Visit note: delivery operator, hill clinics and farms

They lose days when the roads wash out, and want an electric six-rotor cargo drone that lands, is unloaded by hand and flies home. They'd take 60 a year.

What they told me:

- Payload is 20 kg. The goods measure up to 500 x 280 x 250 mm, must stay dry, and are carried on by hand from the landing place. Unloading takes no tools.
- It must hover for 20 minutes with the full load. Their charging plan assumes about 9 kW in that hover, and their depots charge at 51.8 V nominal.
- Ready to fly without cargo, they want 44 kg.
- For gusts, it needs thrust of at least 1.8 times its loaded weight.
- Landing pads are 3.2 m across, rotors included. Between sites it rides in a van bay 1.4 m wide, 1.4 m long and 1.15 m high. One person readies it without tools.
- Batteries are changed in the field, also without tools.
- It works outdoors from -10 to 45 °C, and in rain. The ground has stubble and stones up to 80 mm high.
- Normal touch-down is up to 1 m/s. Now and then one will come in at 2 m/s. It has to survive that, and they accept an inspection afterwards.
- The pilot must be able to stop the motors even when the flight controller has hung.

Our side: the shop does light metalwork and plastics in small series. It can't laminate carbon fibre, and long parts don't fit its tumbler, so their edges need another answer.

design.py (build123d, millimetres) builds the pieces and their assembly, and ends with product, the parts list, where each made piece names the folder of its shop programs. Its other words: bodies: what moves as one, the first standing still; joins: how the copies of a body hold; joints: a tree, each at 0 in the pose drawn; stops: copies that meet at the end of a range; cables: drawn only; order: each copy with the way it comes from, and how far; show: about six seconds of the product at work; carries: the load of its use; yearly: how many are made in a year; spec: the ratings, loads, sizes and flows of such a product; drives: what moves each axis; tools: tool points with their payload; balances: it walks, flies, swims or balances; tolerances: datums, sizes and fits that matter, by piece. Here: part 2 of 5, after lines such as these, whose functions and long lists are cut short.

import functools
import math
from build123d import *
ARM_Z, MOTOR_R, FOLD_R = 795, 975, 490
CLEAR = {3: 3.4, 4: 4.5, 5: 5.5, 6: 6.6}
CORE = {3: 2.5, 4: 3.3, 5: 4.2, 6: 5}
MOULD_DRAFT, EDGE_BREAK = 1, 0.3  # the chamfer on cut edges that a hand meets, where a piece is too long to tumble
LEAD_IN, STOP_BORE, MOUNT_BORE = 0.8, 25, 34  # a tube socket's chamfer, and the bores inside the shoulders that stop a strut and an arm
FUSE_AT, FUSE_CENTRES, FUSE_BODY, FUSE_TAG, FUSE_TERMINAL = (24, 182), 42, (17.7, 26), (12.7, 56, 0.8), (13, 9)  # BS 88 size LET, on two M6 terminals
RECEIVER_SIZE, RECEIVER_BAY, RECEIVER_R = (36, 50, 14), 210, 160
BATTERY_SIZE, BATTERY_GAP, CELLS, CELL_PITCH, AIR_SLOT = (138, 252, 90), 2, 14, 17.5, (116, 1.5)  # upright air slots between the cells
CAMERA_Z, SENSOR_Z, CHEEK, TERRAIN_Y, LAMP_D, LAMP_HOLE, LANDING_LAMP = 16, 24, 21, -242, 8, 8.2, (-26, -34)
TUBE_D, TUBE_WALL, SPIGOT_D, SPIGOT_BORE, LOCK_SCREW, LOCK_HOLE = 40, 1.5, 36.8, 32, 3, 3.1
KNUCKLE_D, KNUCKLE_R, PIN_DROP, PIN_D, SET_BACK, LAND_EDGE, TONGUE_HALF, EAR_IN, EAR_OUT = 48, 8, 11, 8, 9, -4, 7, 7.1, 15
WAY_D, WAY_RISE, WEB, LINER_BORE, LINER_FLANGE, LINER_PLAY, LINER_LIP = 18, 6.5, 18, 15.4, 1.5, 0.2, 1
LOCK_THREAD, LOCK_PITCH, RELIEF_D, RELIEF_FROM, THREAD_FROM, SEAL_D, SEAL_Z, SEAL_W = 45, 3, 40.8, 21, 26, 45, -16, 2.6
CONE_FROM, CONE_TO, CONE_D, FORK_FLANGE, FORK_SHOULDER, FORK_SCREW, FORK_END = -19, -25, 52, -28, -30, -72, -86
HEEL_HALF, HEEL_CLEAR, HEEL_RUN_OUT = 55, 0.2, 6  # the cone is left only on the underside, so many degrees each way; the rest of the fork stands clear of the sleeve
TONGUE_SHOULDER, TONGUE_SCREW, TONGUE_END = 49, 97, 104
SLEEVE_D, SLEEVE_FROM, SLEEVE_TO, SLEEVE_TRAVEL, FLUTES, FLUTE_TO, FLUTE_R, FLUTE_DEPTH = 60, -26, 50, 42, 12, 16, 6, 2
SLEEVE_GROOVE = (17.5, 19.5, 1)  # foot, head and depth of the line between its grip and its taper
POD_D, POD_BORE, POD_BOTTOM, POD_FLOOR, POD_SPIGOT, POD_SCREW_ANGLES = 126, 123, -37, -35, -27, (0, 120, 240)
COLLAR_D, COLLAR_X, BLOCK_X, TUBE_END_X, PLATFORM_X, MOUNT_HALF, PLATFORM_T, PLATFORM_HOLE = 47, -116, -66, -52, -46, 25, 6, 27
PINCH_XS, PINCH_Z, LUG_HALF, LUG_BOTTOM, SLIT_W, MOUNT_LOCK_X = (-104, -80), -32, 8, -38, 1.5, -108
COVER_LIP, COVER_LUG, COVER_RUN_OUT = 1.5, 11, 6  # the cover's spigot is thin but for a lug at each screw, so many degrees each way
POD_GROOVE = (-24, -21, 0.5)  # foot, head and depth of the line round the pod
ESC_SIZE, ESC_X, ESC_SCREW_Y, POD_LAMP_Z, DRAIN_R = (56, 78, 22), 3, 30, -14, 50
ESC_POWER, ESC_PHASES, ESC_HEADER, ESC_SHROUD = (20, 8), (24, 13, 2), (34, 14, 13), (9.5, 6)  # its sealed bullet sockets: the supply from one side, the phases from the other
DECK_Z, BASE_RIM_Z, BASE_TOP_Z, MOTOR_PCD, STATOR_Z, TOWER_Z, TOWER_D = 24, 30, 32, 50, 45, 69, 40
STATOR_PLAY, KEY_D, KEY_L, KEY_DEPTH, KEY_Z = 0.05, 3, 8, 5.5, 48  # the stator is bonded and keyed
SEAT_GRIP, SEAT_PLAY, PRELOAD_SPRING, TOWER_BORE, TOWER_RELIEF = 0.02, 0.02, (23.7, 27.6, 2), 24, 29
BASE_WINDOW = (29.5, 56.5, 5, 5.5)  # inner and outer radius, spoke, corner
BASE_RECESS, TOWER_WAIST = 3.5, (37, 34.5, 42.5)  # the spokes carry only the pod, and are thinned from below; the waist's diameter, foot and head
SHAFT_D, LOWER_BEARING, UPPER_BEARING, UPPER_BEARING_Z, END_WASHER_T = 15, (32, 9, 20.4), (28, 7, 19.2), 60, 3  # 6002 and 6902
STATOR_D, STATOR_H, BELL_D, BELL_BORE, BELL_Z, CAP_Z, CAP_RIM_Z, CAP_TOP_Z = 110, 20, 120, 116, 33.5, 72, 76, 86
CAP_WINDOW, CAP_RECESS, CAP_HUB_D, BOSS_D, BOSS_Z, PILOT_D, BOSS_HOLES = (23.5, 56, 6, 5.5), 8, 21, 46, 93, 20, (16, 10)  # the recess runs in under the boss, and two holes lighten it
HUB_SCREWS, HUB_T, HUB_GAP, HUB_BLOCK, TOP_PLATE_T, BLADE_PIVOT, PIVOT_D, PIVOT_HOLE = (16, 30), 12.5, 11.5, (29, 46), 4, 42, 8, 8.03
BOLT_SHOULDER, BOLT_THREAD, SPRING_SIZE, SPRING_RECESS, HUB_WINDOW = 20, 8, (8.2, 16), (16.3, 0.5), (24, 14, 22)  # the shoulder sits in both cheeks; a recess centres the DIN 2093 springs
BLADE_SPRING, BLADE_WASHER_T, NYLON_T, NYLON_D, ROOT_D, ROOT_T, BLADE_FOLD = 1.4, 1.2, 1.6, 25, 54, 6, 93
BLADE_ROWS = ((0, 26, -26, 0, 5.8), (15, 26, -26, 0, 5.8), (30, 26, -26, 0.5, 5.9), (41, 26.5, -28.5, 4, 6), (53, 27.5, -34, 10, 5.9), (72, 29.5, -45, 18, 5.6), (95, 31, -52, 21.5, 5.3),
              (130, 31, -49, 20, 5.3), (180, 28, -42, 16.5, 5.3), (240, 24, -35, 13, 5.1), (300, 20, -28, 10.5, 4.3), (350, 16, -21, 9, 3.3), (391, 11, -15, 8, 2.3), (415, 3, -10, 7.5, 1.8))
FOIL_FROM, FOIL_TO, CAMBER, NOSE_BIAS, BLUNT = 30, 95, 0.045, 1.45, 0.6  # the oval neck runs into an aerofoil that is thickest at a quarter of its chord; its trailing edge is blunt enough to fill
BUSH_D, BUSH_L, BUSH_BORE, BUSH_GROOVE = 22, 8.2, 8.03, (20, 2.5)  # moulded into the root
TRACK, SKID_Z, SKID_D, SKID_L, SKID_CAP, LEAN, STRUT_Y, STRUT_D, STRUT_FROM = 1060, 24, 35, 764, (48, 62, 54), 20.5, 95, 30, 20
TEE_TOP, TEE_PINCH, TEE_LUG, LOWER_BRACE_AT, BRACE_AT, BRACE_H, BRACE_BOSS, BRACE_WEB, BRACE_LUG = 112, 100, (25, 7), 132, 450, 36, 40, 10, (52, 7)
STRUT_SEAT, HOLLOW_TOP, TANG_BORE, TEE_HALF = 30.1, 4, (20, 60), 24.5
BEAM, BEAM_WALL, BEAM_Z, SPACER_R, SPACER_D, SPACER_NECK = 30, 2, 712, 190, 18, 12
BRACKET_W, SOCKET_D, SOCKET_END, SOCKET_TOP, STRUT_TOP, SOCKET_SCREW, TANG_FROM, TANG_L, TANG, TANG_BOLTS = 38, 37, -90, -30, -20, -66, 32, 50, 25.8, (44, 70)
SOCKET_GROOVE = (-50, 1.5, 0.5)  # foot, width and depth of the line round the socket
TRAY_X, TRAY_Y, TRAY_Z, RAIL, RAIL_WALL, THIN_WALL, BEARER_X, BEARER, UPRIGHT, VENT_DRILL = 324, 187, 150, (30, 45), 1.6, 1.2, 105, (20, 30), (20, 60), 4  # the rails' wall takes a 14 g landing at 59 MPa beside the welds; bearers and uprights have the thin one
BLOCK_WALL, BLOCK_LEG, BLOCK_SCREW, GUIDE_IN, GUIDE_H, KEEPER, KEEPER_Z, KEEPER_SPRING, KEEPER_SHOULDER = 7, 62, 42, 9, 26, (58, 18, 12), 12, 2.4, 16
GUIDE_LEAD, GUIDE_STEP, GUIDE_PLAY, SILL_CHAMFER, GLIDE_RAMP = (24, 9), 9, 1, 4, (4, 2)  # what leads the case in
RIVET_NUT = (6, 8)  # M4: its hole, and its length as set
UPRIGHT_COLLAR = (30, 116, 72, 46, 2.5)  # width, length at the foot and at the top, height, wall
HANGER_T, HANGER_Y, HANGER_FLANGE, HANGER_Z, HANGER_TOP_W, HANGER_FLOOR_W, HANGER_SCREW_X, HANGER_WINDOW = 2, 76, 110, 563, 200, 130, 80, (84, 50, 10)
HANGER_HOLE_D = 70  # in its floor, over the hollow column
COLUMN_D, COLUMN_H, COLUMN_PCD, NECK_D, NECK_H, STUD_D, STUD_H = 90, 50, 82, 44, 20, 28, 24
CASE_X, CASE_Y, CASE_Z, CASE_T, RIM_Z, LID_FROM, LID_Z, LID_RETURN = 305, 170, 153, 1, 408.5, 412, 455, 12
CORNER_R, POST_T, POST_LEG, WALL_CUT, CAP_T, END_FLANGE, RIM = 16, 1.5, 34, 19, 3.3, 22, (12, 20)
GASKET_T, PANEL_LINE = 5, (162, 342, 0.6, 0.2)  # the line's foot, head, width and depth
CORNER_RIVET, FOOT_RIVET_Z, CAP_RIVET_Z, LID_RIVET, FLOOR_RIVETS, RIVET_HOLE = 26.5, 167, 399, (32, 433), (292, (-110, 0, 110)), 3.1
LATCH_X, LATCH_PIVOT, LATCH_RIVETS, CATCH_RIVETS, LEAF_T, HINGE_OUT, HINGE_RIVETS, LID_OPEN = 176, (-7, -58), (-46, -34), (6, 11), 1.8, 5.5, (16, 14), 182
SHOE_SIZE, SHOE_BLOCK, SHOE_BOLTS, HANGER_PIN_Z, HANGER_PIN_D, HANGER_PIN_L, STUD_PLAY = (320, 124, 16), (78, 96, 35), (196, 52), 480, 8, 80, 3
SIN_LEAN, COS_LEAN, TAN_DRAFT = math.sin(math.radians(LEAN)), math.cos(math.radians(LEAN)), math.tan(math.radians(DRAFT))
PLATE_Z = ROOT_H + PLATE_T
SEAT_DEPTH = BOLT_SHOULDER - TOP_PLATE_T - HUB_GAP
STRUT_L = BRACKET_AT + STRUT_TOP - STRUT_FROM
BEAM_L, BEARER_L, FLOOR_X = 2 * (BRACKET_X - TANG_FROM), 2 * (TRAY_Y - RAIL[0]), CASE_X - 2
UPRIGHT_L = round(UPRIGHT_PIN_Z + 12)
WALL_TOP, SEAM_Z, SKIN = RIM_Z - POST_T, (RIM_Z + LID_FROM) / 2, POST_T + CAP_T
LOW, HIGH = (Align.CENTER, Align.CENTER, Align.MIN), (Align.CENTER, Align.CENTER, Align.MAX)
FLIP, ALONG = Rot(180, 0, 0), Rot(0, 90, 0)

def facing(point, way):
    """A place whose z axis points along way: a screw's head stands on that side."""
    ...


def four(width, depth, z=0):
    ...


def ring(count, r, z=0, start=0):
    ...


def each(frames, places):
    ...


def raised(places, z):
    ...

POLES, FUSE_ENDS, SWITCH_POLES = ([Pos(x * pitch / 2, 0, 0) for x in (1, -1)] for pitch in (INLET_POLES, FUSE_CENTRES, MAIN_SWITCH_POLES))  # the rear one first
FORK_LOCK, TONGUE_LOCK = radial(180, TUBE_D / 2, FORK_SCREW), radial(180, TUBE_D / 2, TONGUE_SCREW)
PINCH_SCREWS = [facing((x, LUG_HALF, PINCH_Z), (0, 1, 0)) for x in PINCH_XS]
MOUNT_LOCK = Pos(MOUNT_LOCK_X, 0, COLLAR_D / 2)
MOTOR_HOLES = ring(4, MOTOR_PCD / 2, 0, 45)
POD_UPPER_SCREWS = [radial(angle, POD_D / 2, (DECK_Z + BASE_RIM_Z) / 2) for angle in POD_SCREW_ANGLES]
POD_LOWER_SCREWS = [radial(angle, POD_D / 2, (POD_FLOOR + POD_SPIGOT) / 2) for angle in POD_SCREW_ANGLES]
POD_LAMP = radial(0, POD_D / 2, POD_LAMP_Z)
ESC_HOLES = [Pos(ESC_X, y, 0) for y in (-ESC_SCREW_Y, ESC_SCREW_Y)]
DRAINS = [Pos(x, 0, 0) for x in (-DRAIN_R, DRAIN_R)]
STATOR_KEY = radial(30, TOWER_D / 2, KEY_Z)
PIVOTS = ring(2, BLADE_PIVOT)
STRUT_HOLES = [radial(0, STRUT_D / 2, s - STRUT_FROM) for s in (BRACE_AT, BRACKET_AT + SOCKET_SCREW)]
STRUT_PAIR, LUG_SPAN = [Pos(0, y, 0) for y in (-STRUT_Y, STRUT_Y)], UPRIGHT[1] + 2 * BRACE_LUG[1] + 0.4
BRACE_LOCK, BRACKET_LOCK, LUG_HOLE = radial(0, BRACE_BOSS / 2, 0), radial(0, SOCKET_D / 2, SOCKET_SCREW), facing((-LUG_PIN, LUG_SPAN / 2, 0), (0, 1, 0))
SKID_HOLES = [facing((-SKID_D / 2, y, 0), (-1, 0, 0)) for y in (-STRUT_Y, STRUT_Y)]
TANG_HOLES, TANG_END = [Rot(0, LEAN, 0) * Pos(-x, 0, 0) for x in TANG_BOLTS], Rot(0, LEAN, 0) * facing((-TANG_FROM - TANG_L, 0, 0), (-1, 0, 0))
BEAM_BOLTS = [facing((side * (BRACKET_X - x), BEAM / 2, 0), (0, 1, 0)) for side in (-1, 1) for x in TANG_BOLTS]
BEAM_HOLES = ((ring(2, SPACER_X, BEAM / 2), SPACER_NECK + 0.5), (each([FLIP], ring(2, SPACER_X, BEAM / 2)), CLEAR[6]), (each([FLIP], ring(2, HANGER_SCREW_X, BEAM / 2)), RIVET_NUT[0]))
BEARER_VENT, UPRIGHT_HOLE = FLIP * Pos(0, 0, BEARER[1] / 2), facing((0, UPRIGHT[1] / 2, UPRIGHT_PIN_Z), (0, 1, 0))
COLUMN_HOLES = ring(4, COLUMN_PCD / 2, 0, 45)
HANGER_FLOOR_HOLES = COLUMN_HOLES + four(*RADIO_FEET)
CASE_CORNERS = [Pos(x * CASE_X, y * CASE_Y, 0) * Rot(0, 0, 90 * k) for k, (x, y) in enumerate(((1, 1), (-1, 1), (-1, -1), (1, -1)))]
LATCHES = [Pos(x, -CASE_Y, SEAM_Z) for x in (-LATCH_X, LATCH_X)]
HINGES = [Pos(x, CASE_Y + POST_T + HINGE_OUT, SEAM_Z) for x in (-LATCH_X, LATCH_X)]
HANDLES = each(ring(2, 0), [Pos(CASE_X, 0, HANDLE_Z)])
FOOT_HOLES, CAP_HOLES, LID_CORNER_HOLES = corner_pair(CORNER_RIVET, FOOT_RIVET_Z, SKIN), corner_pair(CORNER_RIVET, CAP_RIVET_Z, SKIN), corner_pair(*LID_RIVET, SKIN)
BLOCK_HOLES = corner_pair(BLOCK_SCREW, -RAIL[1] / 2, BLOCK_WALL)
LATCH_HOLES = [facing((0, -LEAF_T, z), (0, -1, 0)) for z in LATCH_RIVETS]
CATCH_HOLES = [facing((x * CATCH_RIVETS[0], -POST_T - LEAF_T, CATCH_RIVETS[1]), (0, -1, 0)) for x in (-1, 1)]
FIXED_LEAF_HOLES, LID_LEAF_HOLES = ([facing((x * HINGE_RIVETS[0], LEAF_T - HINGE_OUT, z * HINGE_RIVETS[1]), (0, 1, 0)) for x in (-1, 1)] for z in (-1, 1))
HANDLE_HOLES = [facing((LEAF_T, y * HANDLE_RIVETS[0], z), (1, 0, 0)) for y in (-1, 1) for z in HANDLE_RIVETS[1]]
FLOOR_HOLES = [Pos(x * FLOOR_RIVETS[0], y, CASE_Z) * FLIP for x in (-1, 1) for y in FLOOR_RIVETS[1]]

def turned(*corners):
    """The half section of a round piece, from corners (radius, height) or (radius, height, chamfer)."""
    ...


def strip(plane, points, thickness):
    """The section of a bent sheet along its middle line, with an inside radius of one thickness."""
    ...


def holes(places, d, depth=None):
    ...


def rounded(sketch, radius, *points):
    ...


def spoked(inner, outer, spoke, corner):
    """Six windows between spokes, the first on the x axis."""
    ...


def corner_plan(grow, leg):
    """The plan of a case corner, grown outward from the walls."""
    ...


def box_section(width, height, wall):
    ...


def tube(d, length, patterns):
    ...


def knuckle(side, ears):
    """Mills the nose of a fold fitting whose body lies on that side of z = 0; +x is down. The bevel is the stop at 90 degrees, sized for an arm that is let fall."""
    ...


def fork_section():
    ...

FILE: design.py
def tongue_section():
    r, bore, spigot, thread, relief = KNUCKLE_D / 2, SPIGOT_BORE / 2, SPIGOT_D / 2, LOCK_THREAD / 2, RELIEF_D / 2
    return turned((0, -KNUCKLE_R), (r, -KNUCKLE_R), (r, RELIEF_FROM, 0.5), (relief, RELIEF_FROM), (relief, THREAD_FROM), (thread, THREAD_FROM), (thread, TONGUE_SHOULDER, 1.8), (spigot, TONGUE_SHOULDER),
                  (spigot, TONGUE_END, 1), (bore, TONGUE_END, 0.5), (bore, WEB), (0, WEB))


FORK_EARS, TONGUE_EARS = ((-EAR_OUT, -EAR_IN), (EAR_IN, EAR_OUT)), ((-TONGUE_HALF, TONGUE_HALF),)
PIN_AXIS, PIN_LEAD_IN = facing((PIN_DROP, 0, 0), (0, 1, 0)), 0.3


def pin_mouths(ears):
    return [PIN_AXIS * Pos(0, 0, ears[-1][1]), PIN_AXIS * Pos(0, 0, ears[0][0]) * FLIP]


def pin_hole(ears):
    with Locations(*pin_mouths(ears)):
        CounterSinkHole(PIN_D / 2, PIN_D / 2 + PIN_LEAD_IN, counter_sink_angle=90)


def make_fold_fork():
    """The sleeve touches it only on its heel, below the pin and inboard of it: both the wedge's lift and its thrust shut the lands."""
    with BuildPart() as part:
        revolve(fork_section())
        knuckle(-1, FORK_EARS)
        with BuildSketch(Plane.XY.offset(FORK_FLANGE)):
            SlotArc(CenterArc((0, 0), KNUCKLE_D / 2 - HEEL_CLEAR + HEEL_RUN_OUT, HEEL_HALF, 360 - 2 * HEEL_HALF, mode=Mode.PRIVATE), 2 * HEEL_RUN_OUT)
        extrude(amount=-FORK_FLANGE, mode=Mode.SUBTRACT)
        pin_hole(FORK_EARS)
        holes([FORK_LOCK], LOCK_SCREW, 8)
    return part.part


def make_fold_tongue():
    with BuildPart() as part:
        revolve(tongue_section())
        knuckle(1, TONGUE_EARS)
        pin_hole(TONGUE_EARS)
        holes([TONGUE_LOCK], LOCK_SCREW, 8)
    return part.part


def make_way_liner():
    """Lines the leads' way through a fork or a tongue, with round lips; its flange stops on the web and clocks it"""
    with BuildPart() as part:
        with Locations((0, 0, WEB)):
            Cylinder(SPIGOT_BORE / 2 - LINER_PLAY, LINER_FLANGE, align=LOW)
        with Locations((-WAY_RISE, 0, LINER_PLAY)):
            Cylinder((WAY_D - LINER_PLAY) / 2, WEB, align=LOW)
        holes([Pos(-WAY_RISE, 0, 0)], LINER_BORE)
        fillet([edge for edge in part.edges().filter_by(GeomType.CIRCLE) if abs(2 * edge.radius - LINER_BORE) < 0.01], LINER_LIP)
    return part.part


CLIP_GROOVE = (6, -2 * EAR_OUT - 0.1, 0.8)  # for a DIN 6799 clip: diameter, near flank, width
PIN_HEAD, PIN_HEAD_D, PIN_END, PIN_SHANK = 1.2, 10, -32.5, PIN_D - 0.04


def pin_section():
    r, head, (groove, near, width) = PIN_SHANK / 2, PIN_HEAD_D / 2, CLIP_GROOVE
    return turned((0, PIN_HEAD), (head, PIN_HEAD, 0.3), (head, 0), (r, 0), (r, near), (groove / 2, near), (groove / 2, near - width), (r, near - width), (r, PIN_END, 0.4), (0, PIN_END))


def make_fold_pin():
    with BuildPart() as part:
        revolve(pin_section())
    return part.part


def sleeve_section():
    r, bore, thread = SLEEVE_D / 2, KNUCKLE_D / 2 + 0.08, LOCK_THREAD / 2
    slope, (foot, head, depth) = (CONE_D - KNUCKLE_D) / 2 / (CONE_FROM - CONE_TO), SLEEVE_GROOVE
    return turned((KNUCKLE_D / 2 + slope * (CONE_FROM - SLEEVE_FROM), SLEEVE_FROM), (r, SLEEVE_FROM, 1), (r, foot), (r - depth, foot), (r - depth, head), (r, head), (r, head + 1), (r - 2, 34),
                  (25, SLEEVE_TO), (thread, SLEEVE_TO), (thread, THREAD_FROM), (bore, THREAD_FROM), (bore, CONE_FROM - 0.08 / slope))


def make_lock_sleeve():
    """M45 x 3 on the tongue: it bridges the joint and rides up the fork's heel until the lands meet, with 2 mm left to the flange for wear."""
    with BuildPart() as part:
        revolve(sleeve_section())
        with BuildSketch(Plane.XY.offset(SLEEVE_FROM)):
            with PolarLocations(SLEEVE_D / 2 + FLUTE_R - FLUTE_DEPTH, FLUTES):
                Circle(FLUTE_R)
        extrude(amount=FLUTE_TO - SLEEVE_FROM, mode=Mode.SUBTRACT)
    return part.part


# ---- Pod and motor


def collar_section():
    """Across the tube: the collar with its pinch lugs."""
    with BuildSketch() as section:
        Circle(COLLAR_D / 2)
        Polygon((-LUG_HALF, LUG_BOTTOM), (LUG_HALF, LUG_BOTTOM), (LUG_HALF, 0), (-LUG_HALF, 0), align=None)
        rounded(section, 7.5, (-LUG_HALF, -COLLAR_D / 2), (LUG_HALF, -COLLAR_D / 2))
        rounded(section, 2, (-LUG_HALF, LUG_BOTTOM), (LUG_HALF, LUG_BOTTOM))
    return section.sketch


def mount_plan():
    with BuildSketch() as plan:
        Polygon((BLOCK_X, -MOUNT_HALF), (MOUNT_HALF, -MOUNT_HALF), (MOUNT_HALF, MOUNT_HALF), (BLOCK_X, MOUNT_HALF), align=None)
        rounded(plan, 7, (MOUNT_HALF, -MOUNT_HALF), (MOUNT_HALF, MOUNT_HALF))
    return plan.sketch


def make_motor_mount():
    with BuildPart() as part:
        extrude(Pos(0, 0, -MOUNT_HALF) * mount_plan(), DECK_Z + MOUNT_HALF)
        with Locations((PLATFORM_X, 0, DECK_Z - PLATFORM_T)):
            Box(100, 60, 60, align=(Align.MIN, Align.CENTER, Align.MAX), mode=Mode.SUBTRACT)
        extrude(Plane.YZ.offset(COLLAR_X) * collar_section(), BLOCK_X - COLLAR_X)
        bore = turned((0, COLLAR_X), (TUBE_D / 2 + LEAD_IN, COLLAR_X), (TUBE_D / 2, COLLAR_X + LEAD_IN), (TUBE_D / 2, TUBE_END_X), (MOUNT_BORE / 2, TUBE_END_X), (MOUNT_BORE / 2, PLATFORM_X), (0, PLATFORM_X))
        revolve(ALONG * bore, Axis.X, mode=Mode.SUBTRACT)
        with Locations((COLLAR_X, 0, 0)):
            Box(PLATFORM_X - COLLAR_X, SLIT_W, -LUG_BOTTOM, align=(Align.MIN, Align.CENTER, Align.MAX), mode=Mode.SUBTRACT)
        holes(PINCH_SCREWS, 4)
        holes(PINCH_SCREWS, CLEAR[4], LUG_HALF)
        holes([MOUNT_LOCK], LOCK_SCREW, 6)
        holes(MOTOR_HOLES, CLEAR[4])
        holes([Pos()], PLATFORM_HOLE)
    return part.part


def pod_notch():
    with BuildSketch() as notch:
        with Locations((0, 10)):
            RectangleRounded(2 * MOUNT_HALF + 3, 2 * MOUNT_HALF + 23, 3.5)
    return notch.sketch


def pod_sleeve_section():
    r, bore, (foot, head, depth) = POD_D / 2, POD_BORE / 2, POD_GROOVE
    return turned((bore, POD_FLOOR, 0.5), (r, POD_FLOOR, 0.5), (r, foot), (r - depth, foot), (r - depth, head), (r, head), (r, BASE_RIM_Z, 0.3), (bore, BASE_RIM_Z, 0.5))


def make_pod_sleeve():
    with BuildPart() as part:
        revolve(pod_sleeve_section())
        extrude(Plane.YZ * pod_notch(), -POD_D, mode=Mode.SUBTRACT)
        holes(POD_UPPER_SCREWS + POD_LOWER_SCREWS, CLEAR[3], 5)
        holes([POD_LAMP], LAMP_HOLE, 5)
    return part.part


def pod_cover_section():
    spigot = POD_BORE / 2 - 0.1
    return turned((0, POD_BOTTOM), (POD_D / 2, POD_BOTTOM, 1.5), (POD_D / 2, POD_FLOOR), (spigot, POD_FLOOR), (spigot, POD_SPIGOT, 0.5), (spigot - 4, POD_SPIGOT, 0.5), (spigot - 4, POD_FLOOR), (0, POD_FLOOR))


LIP_R, LIP_ARC = POD_BORE / 2 - 0.1 - COVER_LIP, 360 / len(POD_SCREW_ANGLES) - 2 * COVER_LUG


def make_pod_cover():
    """Also the speed controller's heat sink."""
    with BuildPart() as part:
        revolve(pod_cover_section())
        with BuildSketch(Plane.XY.offset(POD_FLOOR)):
            for angle in POD_SCREW_ANGLES:
                SlotArc(CenterArc((0, 0), LIP_R - COVER_RUN_OUT, angle + COVER_LUG, LIP_ARC, mode=Mode.PRIVATE), 2 * COVER_RUN_OUT)
        extrude(amount=POD_SPIGOT - POD_FLOOR, mode=Mode.SUBTRACT)
        holes(POD_LOWER_SCREWS, 3, 9)
        holes(ESC_HOLES + DRAINS, CLEAR[3])
    return part.part


def base_section():
    lower, upper, spigot, tower = (LOWER_BEARING[0] - SEAT_GRIP) / 2, (UPPER_BEARING[0] + SEAT_PLAY) / 2, POD_BORE / 2 - 0.1, (TOWER_D - STATOR_PLAY) / 2
    shoulder, ledge, boss = DECK_Z + LOWER_BEARING[1] + 0.2, UPPER_BEARING_Z - PRELOAD_SPRING[2], TOWER_D / 2 + 1.5
    waist, foot, head = TOWER_WAIST
    return turned((lower, DECK_Z, 0.5), (spigot, DECK_Z, 0.5), (spigot, BASE_RIM_Z), (POD_D / 2, BASE_RIM_Z), (POD_D / 2, BASE_TOP_Z, 0.8), (boss, BASE_TOP_Z),
                  (boss, foot), (waist / 2, foot), (waist / 2, head), (boss, head), (boss, STATOR_Z), (tower, STATOR_Z),
                  (tower, TOWER_Z, 0.8), (upper, TOWER_Z, 0.5), (upper, ledge), (TOWER_BORE / 2, ledge), (TOWER_BORE / 2, ledge - 2.5), (TOWER_RELIEF / 2, ledge - 2.5), (TOWER_RELIEF / 2, shoulder), (lower, shoulder))


def make_motor_base():
    with BuildPart() as part:
        revolve(base_section())
        extrude(Pos(0, 0, DECK_Z) * spoked(*BASE_WINDOW), BASE_TOP_Z - DECK_Z, mode=Mode.SUBTRACT)
        with BuildSketch(Plane.XY.offset(DECK_Z)):
            Circle(BASE_WINDOW[1])
            Circle(BASE_WINDOW[0], mode=Mode.SUBTRACT)
        extrude(amount=BASE_RECESS, mode=Mode.SUBTRACT)
        holes(each([Pos(0, 0, DECK_Z)], MOTOR_HOLES), 4, BASE_TOP_Z - DECK_Z)
        holes(POD_UPPER_SCREWS, 3, 11)
        holes([STATOR_KEY], KEY_D, KEY_DEPTH + 1)
    return part.part


def cap_section():
    r, bore, foot = BELL_D / 2, SHAFT_D / 2, UPPER_BEARING_Z + UPPER_BEARING[1]
    return turned((bore, foot, 0.3), (9.5, foot), (9.5, CAP_Z), (BELL_BORE / 2 - 0.03, CAP_Z, 0.5), (BELL_BORE / 2 - 0.03, CAP_RIM_Z), (r, CAP_RIM_Z), (r, CAP_TOP_Z, 2), (BOSS_D / 2, CAP_TOP_Z),
                  (BOSS_D / 2, BOSS_Z, 0.5), (bore, BOSS_Z, 0.8))


def make_rotor_cap():
    with BuildPart() as part:
        revolve(cap_section())
        extrude(Pos(0, 0, CAP_Z) * spoked(*CAP_WINDOW), CAP_TOP_Z - CAP_Z, mode=Mode.SUBTRACT)
        with BuildSketch(Plane.XY.offset(CAP_Z)):
            Circle(CAP_WINDOW[1])
            Circle(CAP_HUB_D / 2, mode=Mode.SUBTRACT)
        extrude(amount=CAP_RECESS, mode=Mode.SUBTRACT)
        holes(ring(2, BOSS_HOLES[0]), BOSS_HOLES[1])
        holes(four(*HUB_SCREWS), 4)
    return part.part


def make_cooling_cover():
    """A shrouded fan: it draws air up through the stator and throws it out at the rim."""
    inner, outer = BOSS_D / 2 + 0.2, BELL_D / 2 - 2.5
    with BuildPart() as part:
        revolve(turned((inner, CAP_TOP_Z), (outer, CAP_TOP_Z), (outer, BOSS_Z - 4), (36, BOSS_Z - 2), (inner, BOSS_Z - 2)))
        with PolarLocations(0, 6, 15, 180):
            Box(BELL_D, 1.6, 2 * BOSS_Z, mode=Mode.INTERSECT)
        revolve(turned((inner, CAP_TOP_Z), (inner + 2, CAP_TOP_Z), (inner + 2, BOSS_Z - 3), (36, BOSS_Z - 3), (outer, BOSS_Z - 5), (outer, BOSS_Z - 3.3), (36, BOSS_Z - 1.3), (inner, BOSS_Z - 1.3)))
    return part.part


SHAFT_END, SHAFT_TOP, SHAFT_THREAD, SHAFT_DRILLED, JOURNAL_D, HEAD_D = DECK_Z + 0.7, BOSS_Z + 4, 14, 18, SHAFT_D - 0.01, PILOT_D - 0.06
SHAFT_BORE, SHAFT_BORE_Z, SHAFT_NECK = 10, 49, 0.5  # hollow from the head, and chamfered under it


def shaft_section():
    return turned((3, SHAFT_END), (JOURNAL_D / 2, SHAFT_END, 0.5), (JOURNAL_D / 2, BOSS_Z, SHAFT_NECK), (HEAD_D / 2, BOSS_Z), (HEAD_D / 2, SHAFT_TOP, 0.5), (SHAFT_BORE / 2, SHAFT_TOP),
                  (SHAFT_BORE / 2, SHAFT_BORE_Z), (0, SHAFT_BORE_Z - 1.8), (0, SHAFT_END + SHAFT_DRILLED + 1.5), (CORE[6] / 2, SHAFT_END + SHAFT_DRILLED), (CORE[6] / 2, SHAFT_END + SHAFT_THREAD), (3, SHAFT_END + SHAFT_THREAD))


def make_motor_shaft():
    """Its head is the propeller hub's pilot."""
    with BuildPart() as part:
        revolve(shaft_section())
    return part.part


SPACER_Z = DECK_Z + 0.2 + LOWER_BEARING[1]
RING_SPACER_BORE, RING_SPACER_L = SHAFT_D + 0.25, UPPER_BEARING_Z - SPACER_Z


def bearing_spacer_section():
    return turned((RING_SPACER_BORE / 2, 0), (9.25, 0, 0.3), (9.25, RING_SPACER_L, 0.3), (RING_SPACER_BORE / 2, RING_SPACER_L))


def make_bearing_spacer():
    with BuildPart() as part:
        revolve(bearing_spacer_section())
    return part.part


def end_washer_section():
    return turned((CLEAR[6] / 2, 0), (9.5, 0), (9.5, END_WASHER_T, 0.5), (CLEAR[6] / 2, END_WASHER_T))


def make_end_washer():
    with BuildPart() as part:
        revolve(end_washer_section())
    return part.part

def hub_plan():
    with BuildSketch() as plan:
        Polygon((-BLADE_PIVOT - 13, -7), (-HUB_BLOCK[0] / 2, -HUB_BLOCK[1] / 2), (HUB_BLOCK[0] / 2, -HUB_BLOCK[1] / 2), (BLADE_PIVOT + 13, -7), (BLADE_PIVOT + 13, 7),
                (HUB_BLOCK[0] / 2, HUB_BLOCK[1] / 2), (-HUB_BLOCK[0] / 2, HUB_BLOCK[1] / 2), (-BLADE_PIVOT - 13, 7), align=None)
        fillet(plan.vertices(), 9)
    return plan.sketch


def hub_windows():
    x, width, length = HUB_WINDOW
    with BuildSketch() as windows:
        with GridLocations(2 * x, 0, 2, 1):
            SlotOverall(length, width, rotation=90)
    return windows.sketch


def make_propeller_hub():
    """The centre block stops the folded blades. Each bolt's shoulder sits in a bored seat, so that its thread carries none of the blade's pull."""
    with BuildPart() as part:
        extrude(hub_plan() - hub_windows(), HUB_T + HUB_GAP)
        with Locations(*ring(2, HUB_BLOCK[0] / 2, HUB_T)):
            Box(BLADE_PIVOT, 60, HUB_GAP, align=(Align.MIN, Align.CENTER, Align.MIN), mode=Mode.SUBTRACT)
        holes([Pos()], PILOT_D)
        holes(four(*HUB_SCREWS), CLEAR[4])
        holes(PIVOTS, 6)
        holes(raised(PIVOTS, HUB_T), PIVOT_HOLE, SEAT_DEPTH)
        holes(raised(PIVOTS, HUB_T), *SPRING_RECESS)
    return part.part


def make_hub_top_plate():
    with BuildPart() as part:
        extrude(hub_plan(), TOP_PLATE_T)
        holes(four(*HUB_SCREWS), CLEAR[4])
        holes(PIVOTS, PIVOT_HOLE)
    return part.part


def blade_skins(station, lead, trail, angle, thickness):
    """The upper and the lower line of one aerofoil section, from the leading to the trailing edge."""
    foil = min(1, max(0, station - FOIL_FROM) / (FOIL_TO - FOIL_FROM))
    camber = CAMBER * (lead - trail) * foil
    half = lambda u: thickness * math.sqrt(u * (1 - u)) * (1 + foil * (NOSE_BIAS * (0.5 - u) + BLUNT * u**16))
    chords = [(1 - math.cos(math.pi * k / 10)) / 2 for k in range(11)]
    skins = []
    for side in (1, -1):
        points = [Vector(station, y := lead + (trail - lead) * u, y * math.tan(math.radians(angle)) + 4 * camber * u * (1 - u) + side * half(u)) for u in chords]
        skins.append(Edge.make_spline(points, parameters=list(range(11))))
    return skins


def blade_root():
    with BuildPart() as part:
        revolve(turned((0, -ROOT_T / 2), (ROOT_D / 2, -ROOT_T / 2, 1.6), (ROOT_D / 2, ROOT_T / 2, 1.6), (0, ROOT_T / 2)))
    return part.part


def bush_section():
    r, bore, end, (neck, width) = BUSH_D / 2, BUSH_BORE / 2, BUSH_L / 2, BUSH_GROOVE
    return turned((bore, -end), (r, -end), (r, -width / 2), (neck / 2, -width / 2), (neck / 2, width / 2), (r, width / 2), (r, end), (bore, end))


def make_blade_bush():
    """Spreads the bolt's pull over the nylon and takes the friction washers; its groove keys it in."""
    with BuildPart() as part:
        revolve(bush_section())
    return part.part


@functools.cache
def make_blade_ccw():
    with BuildPart() as part:
        add(Solid.make_loft([Wire(blade_skins(*row)) for row in BLADE_ROWS]))
        add(blade_root())
        revolve(bush_section(), mode=Mode.SUBTRACT)
        Hole(BUSH_BORE / 2)
    return part.part


def make_blade_cw():
    with BuildPart() as part:
        add(mirror(make_blade_ccw(), Plane.XZ, mode=Mode.PRIVATE))
    return part.part


# ---- Legs: z runs up the strut, and x points outward


def make_cross_beam():
    with BuildPart() as part:
        extrude(Plane.YZ * box_section(BEAM, BEAM, BEAM_WALL), BEAM_L / 2, both=True)
        holes(BEAM_BOLTS, CLEAR[5])
        for places, d in BEAM_HOLES:
            holes(places, d, 5)
    return part.part


SPACER_H = ARM_Z - PLATE_Z - BEAM_Z - BEAM / 2


def leg_spacer_section():
    bore, foot = CLEAR[6] / 2, BEAM_WALL - BEAM
    return turned((bore, foot), (SPACER_NECK / 2, foot, 0.5), (SPACER_NECK / 2, 0), (SPACER_D / 2, 0), (SPACER_D / 2, SPACER_H, 0.5), (bore, SPACER_H))


def make_leg_spacer():
    """Its neck reaches through the cross beam, so that the bolt cannot crush it."""
    with BuildPart() as part:
        revolve(leg_spacer_section())
    return part.part


def bracket_profile():
    """The bracket's side; level and height are measured along and across the cross beam."""
    half = BRACKET_W / 2
    at = lambda level, height: (level * COS_LEAN + height * SIN_LEAN, height * COS_LEAN - level * SIN_LEAN)
    crotch, crown = (-half, (half * SIN_LEAN - TANG / 2) / COS_LEAN), (half, (TANG / 2 - half * SIN_LEAN) / COS_LEAN)
    with BuildSketch() as profile:
        Polygon((-half, SOCKET_END), (half, SOCKET_END), crown, at(-TANG_FROM - TANG_L, TANG / 2), at(-TANG_FROM - TANG_L, -TANG / 2), crotch, align=None)
        rounded(profile, 8, crotch, crown)
        rounded(profile, 1.5, at(-TANG_FROM - TANG_L, TANG / 2), at(-TANG_FROM - TANG_L, -TANG / 2))
    return profile.sketch


def make_leg_bracket():
    with BuildPart() as part:
        extrude(Plane.XZ * bracket_profile(), BRACKET_W / 2, both=True)
        with Locations(*[Rot(0, LEAN, 0) * Pos(-TANG_FROM - 40, y * (TANG + 20) / 2, 0) for y in (-1, 1)]):
            Box(80, 20, 40, mode=Mode.SUBTRACT)
        with BuildSketch(Plane.XY.offset(SOCKET_END)):
            Rectangle(2 * BRACKET_W, 2 * BRACKET_W)
            Circle(SOCKET_D / 2, mode=Mode.SUBTRACT)
        extrude(amount=SOCKET_TOP - SOCKET_END, mode=Mode.SUBTRACT)
        bore, (foot, width, depth) = STRUT_SEAT / 2, SOCKET_GROOVE
        revolve(turned((SOCKET_D / 2 - depth, foot), (SOCKET_D, foot), (SOCKET_D, foot + width), (SOCKET_D / 2 - depth, foot + width)), mode=Mode.SUBTRACT)
        revolve(turned((0, SOCKET_END), (bore + LEAD_IN, SOCKET_END), (bore, SOCKET_END + LEAD_IN), (bore, STRUT_TOP), (STOP_BORE / 2, STRUT_TOP), (STOP_BORE / 2, HOLLOW_TOP), (0, HOLLOW_TOP)), mode=Mode.SUBTRACT)
        holes([at * Rot(90, 0, 0) for at in TANG_HOLES], CLEAR[5])
        holes([TANG_END], *TANG_BORE)
        holes([BRACKET_LOCK], LOCK_SCREW, 6)
    return part.part


def make_strut():
    return tube(STRUT_D, STRUT_L, [(STRUT_HOLES, CLEAR[LOCK_SCREW])])


def make_skid():
    with BuildPart() as part:
        with BuildSketch(Plane.XZ):
            Circle(SKID_D / 2)
            Circle(SKID_D / 2 - TUBE_WALL, mode=Mode.SUBTRACT)
        extrude(amount=SKID_L / 2, both=True)
        holes(SKID_HOLES, CLEAR[4])
    return part.part


def brace_plan():
    reach, thickness = BRACE_LUG
    with BuildSketch() as plan:
        Rectangle(BRACE_WEB, 2 * STRUT_Y)
        with Locations((0, -STRUT_Y), (0, STRUT_Y)):
            Circle(BRACE_BOSS / 2)
        with Locations(*[(-reach / 2, y * (LUG_SPAN - thickness) / 2) for y in (-1, 1)]):
            Rectangle(reach, thickness)
        fillet([v for v in plan.vertices() if abs(abs(v.X) - BRACE_WEB / 2) < 0.01], 7.5)
        fillet([v for v in plan.vertices() if v.X < 1 - reach], 1.5)
    return plan.sketch


def make_upper_brace():
    """The tray's upright hangs between its lugs."""
    with BuildPart() as part:
        extrude(brace_plan(), BRACE_H / 2, both=True)
        holes(STRUT_PAIR, STRUT_SEAT)
        holes(each(STRUT_PAIR, [BRACE_LOCK]), LOCK_SCREW, 8)
        holes([LUG_HOLE], CLEAR[6])
    return part.part


def make_lower_brace():
    with BuildPart() as part:
        with Locations((0, -STRUT_Y), (0, STRUT_Y)):
            Cylinder(BRACE_BOSS / 2, 22)
        chamfer(part.edges().filter_by(GeomType.CIRCLE), 2)
        Cylinder(6, 2 * STRUT_Y, rotation=(90, 0, 0))
        holes(STRUT_PAIR, STRUT_D + 0.3)
    return part.part


TEE_SCREW = Rot(0, LEAN, 0) * facing((-TEE_HALF, 0, 0), (-1, 0, 0))


def make_skid_tee():
    lug_x, lug_half = TEE_LUG
    with BuildPart() as part:
        revolve(Rot(90, 0, 0) * turned((0, -28), (22, -28, 2), (22, 28, 2), (0, 28)), Axis.Y)
        revolve(turned((0, 0), (20, 0), (20, 40), (18.5, 46), (18.5, TEE_TOP - 24), (20, TEE_TOP - 22), (20, TEE_TOP, 1.5), (0, TEE_TOP)))
        with BuildSketch(Plane.XZ):
            with Locations((lug_x - 6, TEE_PINCH)):
                SlotCenterToCenter(12, 13)
        extrude(amount=lug_half, both=True)
        with Locations(TEE_SCREW):
            Cylinder(6, 2 * TEE_HALF, align=HIGH)
        holes([facing((0, 0, 0), (0, 1, 0))], SKID_D + 0.3)
        with Locations((0, 0, STRUT_FROM)):
            Cylinder(STRUT_SEAT / 2, TEE_TOP, align=LOW, mode=Mode.SUBTRACT)
        with Locations((0, 0, 56)):
            Box(40, 2, TEE_TOP, align=(Align.MIN, Align.CENTER, Align.MIN), mode=Mode.SUBTRACT)
        holes([facing((lug_x, 0, TEE_PINCH), (0, 1, 0))], CLEAR[4])
        holes([TEE_SCREW], 4.6)
    return part.part


def skid_cap_sections():
    """The cap's outside, and its bore, which grips the tube."""
    d, length, depth = SKID_CAP
    return (turned((0, depth - length), (d / 2 - 0.8, depth - length, 5), (d / 2, depth - 8), (d / 2, depth), (0, depth)),
            turned((0, 0), (SKID_D / 2 - 0.3, 0), (SKID_D / 2 - 0.1, depth - 2), (SKID_D / 2 + 1, depth), (0, depth)))


def make_skid_cap():
    outside, bore = skid_cap_sections()
    with BuildPart() as part:
        revolve(outside)
        revolve(bore, mode=Mode.SUBTRACT)
    return part.part


# ---- Tray and hanger


def rail(half):
    """Along x, with its outer face at y = 0 and its top at z = 0; mitred at both ends."""
    with BuildPart() as part:
        extrude(Pos(0, -RAIL[0] / 2, -RAIL[1] / 2) * (Plane.YZ * box_section(*RAIL, RAIL_WALL)), half, both=True)
        for x in (-1, 1):
            split(bisect_by=Plane((x * half, 0, 0), z_dir=(x, -1, 0)), keep=Keep.BOTTOM)
        holes(rail_holes(half), RIVET_NUT[0], 5)
    return part.part


def rail_holes(half):
    return [facing((x * (half - BLOCK_SCREW), 0, -RAIL[1] / 2), (0, 1, 0)) for x in (-1, 1)]


def make_long_rail():
    return rail(TRAY_X)


def make_short_rail():
    return rail(TRAY_Y)


def make_tray_bearer():
    with BuildPart() as part:
        extrude(Plane.XZ * box_section(*BEARER, THIN_WALL), BEARER_L / 2, both=True)
        holes([BEARER_VENT], VENT_DRILL, 5)  # vent for welding
    return part.part


def make_glide_strip():
    """Runs on to the tray's front edge, so that the floor's rivets pass over the rail."""
    front, rear, height = RAIL_WALL - TRAY_Y, BEARER_L / 2 - 8, CASE_Z - TRAY_Z
    with BuildPart() as part:
        with BuildSketch(Plane.YZ):
            Polygon((front, 0), (rear, 0), (rear, height), (front + GLIDE_RAMP[0], height), (front, height - GLIDE_RAMP[1]), align=None)
        extrude(amount=BEARER[0] / 2 - 2, both=True, dir=(1, 0, 0))
    return part.part


def make_tray_upright():
    with BuildPart() as part:
        extrude(box_section(*UPRIGHT, THIN_WALL), UPRIGHT_L)
        chamfer([edge for end in part.faces().filter_by(Plane.XY) for edge in end.edges()], EDGE_BREAK)
        holes([UPRIGHT_HOLE], CLEAR[6])
    return part.part


def make_upright_collar():
    """Stands on the rail, and keeps the case's feet off the upright as they pass."""
    width, foot, top, height, wall = UPRIGHT_COLLAR
    inside = UPRIGHT[0] / 2 + wall - width
    with BuildPart() as part:
        with BuildSketch(Plane.YZ.offset(inside)) as side:
            Trapezoid(foot, height, math.degrees(math.atan2(2 * height, foot - top)), align=(Align.CENTER, Align.MIN))
            fillet(side.vertices().group_by(Axis.Y)[-1], 6)
        extrude(amount=width)
        chamfer([edge for edge in part.faces().sort_by(Axis.X)[0].edges() if edge.center().Z > 1], 3)
        Box(UPRIGHT[0] + 0.4, UPRIGHT[1] + 0.4, height, align=LOW, mode=Mode.SUBTRACT)
        with BuildSketch():
            with GridLocations(0, UPRIGHT[1] + 12 + 2 * wall, 1, 2):
                RectangleRounded(UPRIGHT[0], 12, 2)
        extrude(amount=height / 2 - wall, mode=Mode.SUBTRACT)
    return part.part


def block_wrap():
    """What every corner block has: a shoe round the tray's corner, with room for the weld."""
    with BuildPart() as part:
        with BuildSketch() as plan:
            Polygon((-BLOCK_LEG, -RAIL[0]), (-RAIL[0], -BLOCK_LEG), (BLOCK_WALL, -BLOCK_LEG), (BLOCK_WALL, BLOCK_WALL), (-BLOCK_LEG, BLOCK_WALL), align=None)
            rounded(plan, 12, (BLOCK_WALL, BLOCK_WALL))
            rounded(plan, 5, (BLOCK_WALL, -BLOCK_LEG), (-BLOCK_LEG, BLOCK_WALL))
        extrude(amount=-RAIL[1] - 4)
        chamfer(part.faces().sort_by(Axis.Z)[0].edges(), 2)
        Box(2 * BLOCK_LEG, 2 * BLOCK_LEG, RAIL[1] + 0.5, align=Align.MAX, mode=Mode.SUBTRACT)
        Cylinder(2.5, RAIL[1] + 0.5, align=HIGH, mode=Mode.SUBTRACT)
        holes(BLOCK_HOLES, 4.6, BLOCK_WALL + 1)
    return part.part


def make_rear_block():
    """The case's foot stops on its low step; both walls taper at their ends, so that either can lead the foot in."""
    step, end, (lead, taper) = TRAY_Y - CASE_Y - SKIN - 0.2, BLOCK_LEG - 5, GUIDE_LEAD
    with BuildPart() as part:
        add(block_wrap())
        for inward, height in ((step, GUIDE_STEP), (GUIDE_IN, GUIDE_H)):
            with BuildSketch() as wall:
                Polygon((-end, taper - inward), (lead - end, -inward), (-inward, -inward), (-inward, lead - end), (taper - inward, -end), (BLOCK_WALL, -end), (BLOCK_WALL, BLOCK_WALL), (-end, BLOCK_WALL), align=None)
                rounded(wall, 12, (BLOCK_WALL, BLOCK_WALL), (-inward, -inward))
            extrude(amount=height)
        chamfer(part.faces().sort_by(Axis.Z)[-1].edges(), 2)
    return part.part


KEEPER_SEAT = facing((0, -GUIDE_IN, KEEPER_Z), (0, 1, 0))


@functools.cache
def make_left_front_block():
    """A side guide for the case, with a low step that centres its feet, and the ledge on which the keeper stops both ways."""
    ledge, step, end = KEEPER_Z - KEEPER[1] / 2, TRAY_X - CASE_X - SKIN - GUIDE_PLAY, BLOCK_LEG - 8
    with BuildPart() as part:
        add(block_wrap())
        with BuildSketch(Plane.YZ.offset(-GUIDE_IN)):
            Polygon((BLOCK_WALL - SILL_CHAMFER, 0), (BLOCK_WALL, -SILL_CHAMFER), (BLOCK_WALL, 0), align=None)
        extrude(amount=BLOCK_LEG, dir=(-1, 0, 0), mode=Mode.SUBTRACT)
        with BuildSketch(Plane.YZ.offset(-GUIDE_IN)):
            Polygon((-end, 0), (BLOCK_WALL, 0), (BLOCK_WALL, ledge), (-GUIDE_IN, ledge), (-GUIDE_IN, GUIDE_H), (-36, GUIDE_H), (-end, 10), align=None)
        extrude(amount=GUIDE_IN + BLOCK_WALL)
        with BuildSketch():
            Polygon((-GUIDE_IN, -GUIDE_IN), (-step, -GUIDE_LEAD[0]), (-step, 12 - end), (-GUIDE_IN, -end), align=None)
        extrude(amount=GUIDE_STEP)
        holes([KEEPER_SEAT], 7, 12)
    return part.part


def make_right_front_block():
    with BuildPart() as part:
        add(mirror(make_left_front_block(), Plane((0, 0, 0), z_dir=(1, -1, 0)), mode=Mode.PRIVATE))
    return part.part


def make_keeper():
    """Turns about y; lying along -x it bars the case's foot."""
    length, height, thickness = KEEPER
    h = height / 2
    with BuildPart() as part:
        with BuildSketch(Plane.XZ) as side:
            Polygon((h - length, -h), (h, -h), (h, h), (-18, h), (h - length, 2), align=None)
            rounded(side, h - 0.01, (h, -h))
            rounded(side, 3, (h - length, -h), (h - length, 2))
        extrude(amount=thickness / 2, both=True)
        holes([facing((0, 0, 0), (0, 1, 0))], PIVOT_D + 0.3)
    return part.part


HANGER_H = BEAM_Z - BEAM / 2 - HANGER_Z
HANGER_STRAIGHT = 14


def make_hanger_bracket():
    y, low, high, top, floor = HANGER_Y - HANGER_T / 2, HANGER_T / 2, HANGER_H - HANGER_T / 2, HANGER_TOP_W / 2, HANGER_FLOOR_W / 2
    with BuildPart() as part:
        extrude(strip(Plane.YZ, [(-HANGER_FLANGE, high), (-y, high), (-y, low), (y, low), (y, high), (HANGER_FLANGE, high)], HANGER_T), top, both=True)
        with BuildSketch(Plane.XZ):
            for x in (-1, 1):
                Polygon((x * floor, 0), (x * top, 0), (x * top, HANGER_H - HANGER_STRAIGHT), (x * floor, HANGER_STRAIGHT), align=None)
            with Locations((0, HANGER_H / 2)):
                RectangleRounded(*HANGER_WINDOW)
        extrude(amount=HANGER_FLANGE, both=True, dir=(0, 1, 0), mode=Mode.SUBTRACT)
        holes(four(2 * HANGER_SCREW_X, 2 * STRUT_Y), CLEAR[4])
        holes(HANGER_FLOOR_HOLES, CLEAR[4])
        holes([Pos()], HANGER_HOLE_D)
    return part.part


COLUMN_THREAD, COLUMN_DRILLED, COLUMN_FLOOR, NECK_BORE, STUD_HOLE = 9.5, 12, 4 - COLUMN_H - NECK_H, 38, 12
COLUMN_BORE, COLUMN_RELIEF = COLUMN_D - 16, (COLUMN_D - 4, -COLUMN_DRILLED - 3, 3.5 - COLUMN_H)  # bored wider under the threads


def column_section():
    r, neck, stud, (relief, head, floor) = COLUMN_D / 2, -COLUMN_H - NECK_H, -COLUMN_H - NECK_H - STUD_H, COLUMN_RELIEF
    return turned((COLUMN_BORE / 2, 0, 0.5), (r, 0, 1), (r, -COLUMN_H, 3), (NECK_D / 2, -COLUMN_H), (NECK_D / 2, neck, 2), (STUD_D / 2, neck), (STUD_D / 2, stud, 2), (0, stud),
                  (0, COLUMN_FLOOR), (NECK_BORE / 2, COLUMN_FLOOR), (NECK_BORE / 2, floor), (relief / 2, floor), (relief / 2, head), (COLUMN_BORE / 2, head))


COLUMN_PIN = facing((STUD_D / 2, 0, HANGER_PIN_Z - HANGER_Z), (1, 0, 0))
COLUMN_DRAIN = Pos(0, 0, COLUMN_FLOOR)


def make_hanger_column():
    with BuildPart() as part:
        revolve(column_section())
        holes(COLUMN_HOLES, CORE[4], COLUMN_DRILLED)
        holes(COLUMN_HOLES, 4, COLUMN_THREAD)
        holes([COLUMN_PIN], STUD_HOLE)
        holes([COLUMN_DRAIN], VENT_DRILL)
    return part.part


def make_hanger_shoe():
    """Its slot opens to the rear and takes the column's stud as the case slides in."""
    (length, width, height), (block_x, block_y, block_z) = SHOE_SIZE, SHOE_BLOCK
    outline = lambda x, y: [(-x, -y / 3), (-x * 0.7, -y), (x * 0.7, -y), (x, -y / 3), (x, y / 3), (x * 0.7, y), (-x * 0.7, y), (-x, y / 3)]
    with BuildPart() as part:
        for z, x, y in ((0, length / 2, width / 2), (4, length / 2, width / 2), (height, length / 2 - 30, width / 2 - 12)):
            with BuildSketch(Plane.XY.offset(z)):
                Polygon(*outline(x, y), align=None)
        loft(ruled=True)
        with BuildSketch():
            RectangleRounded(block_x, block_y, 8)
            with GridLocations(2 * block_x - 24, block_y - 26, 2, 2):
                RectangleRounded(52, 20, 4)
        extrude(amount=block_z - 9)
        with BuildSketch():
            RectangleRounded(block_x, block_y, 8)
        extrude(amount=block_z)
        chamfer(part.faces().sort_by(Axis.Z)[-1].edges(), 2)
        with BuildSketch():
            with GridLocations(52, 48, 4, 2):
                RectangleRounded(48, 44, 8)
            with Locations((-118, 0), (118, 0)):
                RectangleRounded(24, 36, 6)
            RectangleRounded(STUD_D + 28, block_y, 4, mode=Mode.SUBTRACT)
        extrude(amount=height - 3.5, mode=Mode.SUBTRACT)
        with BuildSketch():
            with GridLocations(2 * block_x - 24, block_y - 26, 2, 2):
                RectangleRounded(44, 13, 2)
        extrude(amount=block_z - 12.5, mode=Mode.SUBTRACT)
        with BuildSketch():
            with GridLocations(block_x - 24, block_y / 2 - 6, 2, 2):
                RectangleRounded(14, 22, 3)
        extrude(amount=block_z - 5, mode=Mode.SUBTRACT)
        with BuildSketch():
            with GridLocations(0, block_y / 2, 1, 2):
                RectangleRounded(STUD_D, block_y / 2 - 6, 3)
        extrude(amount=8, mode=Mode.SUBTRACT)
        with BuildSketch(Plane.XY.offset(HANGER_Z - COLUMN_H - NECK_H - STUD_H - LID_Z - STUD_PLAY)):
            with Locations((0, -STUD_PLAY)):
                Circle(STUD_D / 2 + 0.3)
            Polygon(*[(x * (STUD_D / 2 + flare), y) for x, side in ((1, 1), (-1, -1)) for flare, y in ((0.3, -STUD_PLAY), (0.3, 24), (9, width / 2))[::side]], align=None)
        extrude(amount=block_z, mode=Mode.SUBTRACT)
        holes([facing((0, 0, HANGER_PIN_Z - LID_Z), (1, 0, 0))], HANGER_PIN_D + 0.3)
        with Locations(*four(*SHOE_BOLTS)):
            Cylinder(7, height, align=LOW)
        holes(four(*SHOE_BOLTS), CLEAR[5])
    return part.part


# ---- Case


def make_case_wrap():
    """Front, floor and back in one sheet; the panel lines under the latches and hinges are engraved as shallow vees, which leave no square edge."""
    foot, head, width, depth = PANEL_LINE
    y, low = CASE_Y - CASE_T / 2, CASE_Z + CASE_T / 2
    with BuildPart() as part:
        extrude(strip(Plane.YZ, [(-y, WALL_TOP), (-y, low), (y, low), (y, WALL_TOP)], CASE_T), CASE_X - WALL_CUT, both=True)
        with Locations((0, 0, CASE_Z)):
            Box(2 * FLOOR_X, 2 * (CASE_Y - WALL_CUT), CASE_T, align=LOW)
        with BuildSketch(Plane.XY.offset(foot)):
            with GridLocations(2 * LATCH_X, 2 * CASE_Y, 2, 2):
                Polygon((width / 2, 0), (0, depth), (-width / 2, 0), (0, -depth), align=None)
        extrude(amount=head - foot, mode=Mode.SUBTRACT)
        holes(WRAP_HOLES, RIVET_HOLE, 8)
    return part.part


WRAP_HOLES = [at for at in each(CASE_CORNERS, FOOT_HOLES + CAP_HOLES) if abs(at.position.Y) > CASE_Y] + each(LATCHES, LATCH_HOLES) + each(HINGES, FIXED_LEAF_HOLES) + FLOOR_HOLES
END_HOLES = [at for at in each(CASE_CORNERS, FOOT_HOLES + CAP_HOLES) if at.position.X > CASE_X] + [at for at in FLOOR_HOLES if at.position.X > 0] + each(HANDLES[:1], HANDLE_HOLES)
LID_HOLES = each(CASE_CORNERS, LID_CORNER_HOLES) + each(LATCHES, CATCH_HOLES) + each(HINGES, LID_LEAF_HOLES)


def make_case_end():
    x, low = CASE_X - CASE_T / 2, CASE_Z + 1.5 * CASE_T
    with BuildPart() as part:
        extrude(strip(Plane.XZ, [(CASE_X - END_FLANGE, low), (x, low), (x, WALL_TOP)], CASE_T), CASE_Y - WALL_CUT, both=True)
        holes(END_HOLES, RIVET_HOLE, 8)
    return part.part


def make_corner_post():
    with BuildPart() as part:
        extrude(Pos(0, 0, CASE_Z) * (corner_plan(POST_T, POST_LEG) - corner_plan(0, POST_LEG)), WALL_TOP - CASE_Z)
        chamfer([part.edges().filter_by(Axis.Z).sort_by_distance((x, y, CASE_Z))[0] for x, y in ((POST_T, -POST_LEG), (-POST_LEG, POST_T))], EDGE_BREAK)
        holes(FOOT_HOLES + CAP_HOLES, RIVET_HOLE, 8)
    return part.part


RIM_OUTLINE = ((0, 0), (0, -RIM[1]), (POST_T, -RIM[1]), (POST_T, -POST_T), (RIM[0], -POST_T), (RIM[0], 0))


def rim(half):
    """An angle along x with its corner on the axis: one leg hangs outside the wall, the other lies on it."""
    with BuildPart() as part:
        with BuildSketch(Plane.YZ):
            Polygon(*RIM_OUTLINE, align=None)
        extrude(amount=half - POST_LEG - 0.5, both=True, dir=(1, 0, 0))
    return part.part


def make_front_rim():
    return rim(CASE_X)


def make_end_rim():
    return rim(CASE_Y)


REAR_RIM_HOLES = [facing((x + s * HINGE_RIVETS[0], 0, SEAM_Z - HINGE_RIVETS[1] - RIM_Z), (0, -1, 0)) for x in (-LATCH_X, LATCH_X) for s in (-1, 1)]


def make_rear_rim():
    with BuildPart() as part:
        add(rim(CASE_X))
        holes(REAR_RIM_HOLES, RIVET_HOLE, 4)
    return part.part


def make_case_foot():
    with BuildPart() as part:
        extrude(Pos(0, 0, TRAY_Z) * corner_plan(SKIN, POST_LEG + 2), 28)
        chamfer(part.faces().sort_by(Axis.Z)[0].edges(), 1)
        extrude(Pos(0, 0, CASE_Z) * corner_plan(POST_T, POST_LEG + 2), 28, mode=Mode.SUBTRACT)
        holes(FOOT_HOLES, RIVET_HOLE + 0.2, 8)
    return part.part


def make_post_cap():
    """Its ledge carries the gasket round the corner."""
    with BuildPart() as part:
        extrude(Pos(0, 0, RIM_Z) * (corner_plan(SKIN, POST_LEG) - corner_plan(POST_T - RIM[0], POST_LEG)), -RIM[1])
        extrude(Pos(0, 0, WALL_TOP) * corner_plan(POST_T, POST_LEG), -RIM[1], mode=Mode.SUBTRACT)
        holes(CAP_HOLES, RIVET_HOLE + 0.2, 8)
    return part.part


def make_lid_gasket():
    with BuildPart() as part:
        with BuildSketch():
            RectangleRounded(2 * (CASE_X + 1), 2 * (CASE_Y + 1), CORNER_R + 1)
            RectangleRounded(2 * (CASE_X - 10), 2 * (CASE_Y - 10), CORNER_R - 10, mode=Mode.SUBTRACT)
        extrude(amount=GASKET_T)
    return part.part


def make_lid():
    """The returned edges press on the gasket."""
    low, high = LID_FROM + CASE_T / 2, LID_Z - CASE_T / 2
    with BuildPart() as part:
        for plane, across, along in ((Plane.YZ, CASE_Y, CASE_X), (Plane.XZ, CASE_X, CASE_Y)):
            side, lip = across + POST_T - CASE_T / 2, across + POST_T - LID_RETURN
            extrude(strip(plane, [(-lip, low), (-side, low), (-side, high), (side, high), (side, low), (lip, low)], CASE_T), along - WALL_CUT, both=True)
        holes(LID_HOLES, RIVET_HOLE, 8)
        holes(four(*SHOE_BOLTS), CLEAR[5])
    return part.part


def make_lid_corner():
    leg = 44
    with BuildPart() as part:
        with BuildSketch(Plane.XY.offset(LID_FROM)) as plan:
            add(corner_plan(SKIN, leg))
            rounded(plan, 34, (-leg, -leg))
        extrude(amount=LID_Z - LID_FROM + 3.5)
        fillet(part.faces().sort_by(Axis.Z)[-1].edges(), 2.5)
        extrude(Pos(0, 0, LID_FROM) * corner_plan(POST_T, leg), LID_Z - LID_FROM, mode=Mode.SUBTRACT)
        extrude(Pos(0, 0, LID_FROM) * (corner_plan(POST_T, WALL_CUT - 0.5) - corner_plan(POST_T - LID_RETURN, WALL_CUT - 0.5)), 2.5)
        holes(LID_CORNER_HOLES, RIVET_HOLE + 0.2, 8)
    return part.part


# ---- Bought units, drawn from outside


def make_stator():
    """36 slots, wound and varnished, on its own aluminium spider."""
    with BuildPart() as part:
        with BuildSketch():
            Circle(43.5)
            Circle(TOWER_D / 2, mode=Mode.SUBTRACT)
            add(spoked(23.5, 38.5, 5, 3), mode=Mode.SUBTRACT)
            with PolarLocations(STATOR_D / 2 - 6.2, 36):
                Rectangle(11.6, 3.6)
            with PolarLocations(STATOR_D / 2 - 1.1, 36):
                Rectangle(1.8, 7.6)
        extrude(amount=STATOR_H)
        with Locations((0, 0, STATOR_H / 2)):
            with PolarLocations(48.4, 36):
                Box(8, 7, STATOR_H + 8)
        with Locations(Pos(0, 0, -STATOR_Z) * STATOR_KEY):
            Box(2 * (KEY_Z - STATOR_Z), KEY_D + 0.1, 2 * (KEY_L - KEY_DEPTH) + 0.4, mode=Mode.SUBTRACT)
    return part.part


def make_magnet_ring():
    """A steel can with 42 magnets."""
    with BuildPart() as part:
        revolve(turned((BELL_BORE / 2, BELL_Z), (BELL_D / 2, BELL_Z, 0.5), (BELL_D / 2, CAP_RIM_Z), (BELL_BORE / 2, CAP_RIM_Z)))
        with Locations((0, 0, STATOR_Z)):
            with PolarLocations(STATOR_D / 2 + 2, 42):
                Box(2.8, 6.8, STATOR_H, align=LOW)
    return part.part


def block(size, radius):
    with BuildPart() as part:
        with BuildSketch():
            RectangleRounded(*size[:2], radius)
        extrude(amount=size[2])
    return part.part


def make_receiver():
    return block(RECEIVER_SIZE, 3)


def make_speed_controller():
    with BuildPart() as part:
        add(block(ESC_SIZE, 5))
        with Locations(*[(-16, y, ESC_SIZE[2]) for y in (-24, 24)]):
            Cylinder(6, 22, rotation=(90, 0, 0))
        with Locations((ESC_PHASES[1] - ESC_X, 0, ESC_SIZE[2])):
            Box(*ESC_HEADER, align=LOW)
        for sockets, side in ((ESC_POWER, -1), (ESC_PHASES, 1)):
            with Locations(*[facing((x - ESC_X, side * ESC_HEADER[1] / 2, ESC_SIZE[2] + ESC_HEADER[2] / 2), (0, side, 0)) for x in sockets]):
                Cylinder(ESC_SHROUD[0] / 2, ESC_SHROUD[1], align=LOW)
        holes([Pos(0, y, 0) for y in (-ESC_SCREW_Y, ESC_SCREW_Y)], 3, 8)
    return part.part


def make_battery():
    with BuildPart() as part:
        Box(*BATTERY_SIZE, align=LOW)
        fillet(part.edges(), 6)
        with GridLocations(0, CELL_PITCH, 1, CELLS - 1):
            Box(*AIR_SLOT, BATTERY_SIZE[2], align=LOW, mode=Mode.SUBTRACT)
    return part.part

def make_main_fuse():
    (d, length), (width, overall, thickness) = FUSE_BODY, FUSE_TAG
    with BuildPart() as part:
        with BuildSketch():
            SlotOverall(overall, width)
        extrude(amount=thickness)
        with Locations((0, 0, d / 2 - thickness)):
            Cylinder(d / 2, length, rotation=(0, 90, 0))
        holes(FUSE_ENDS, 7.1)
    return part.part
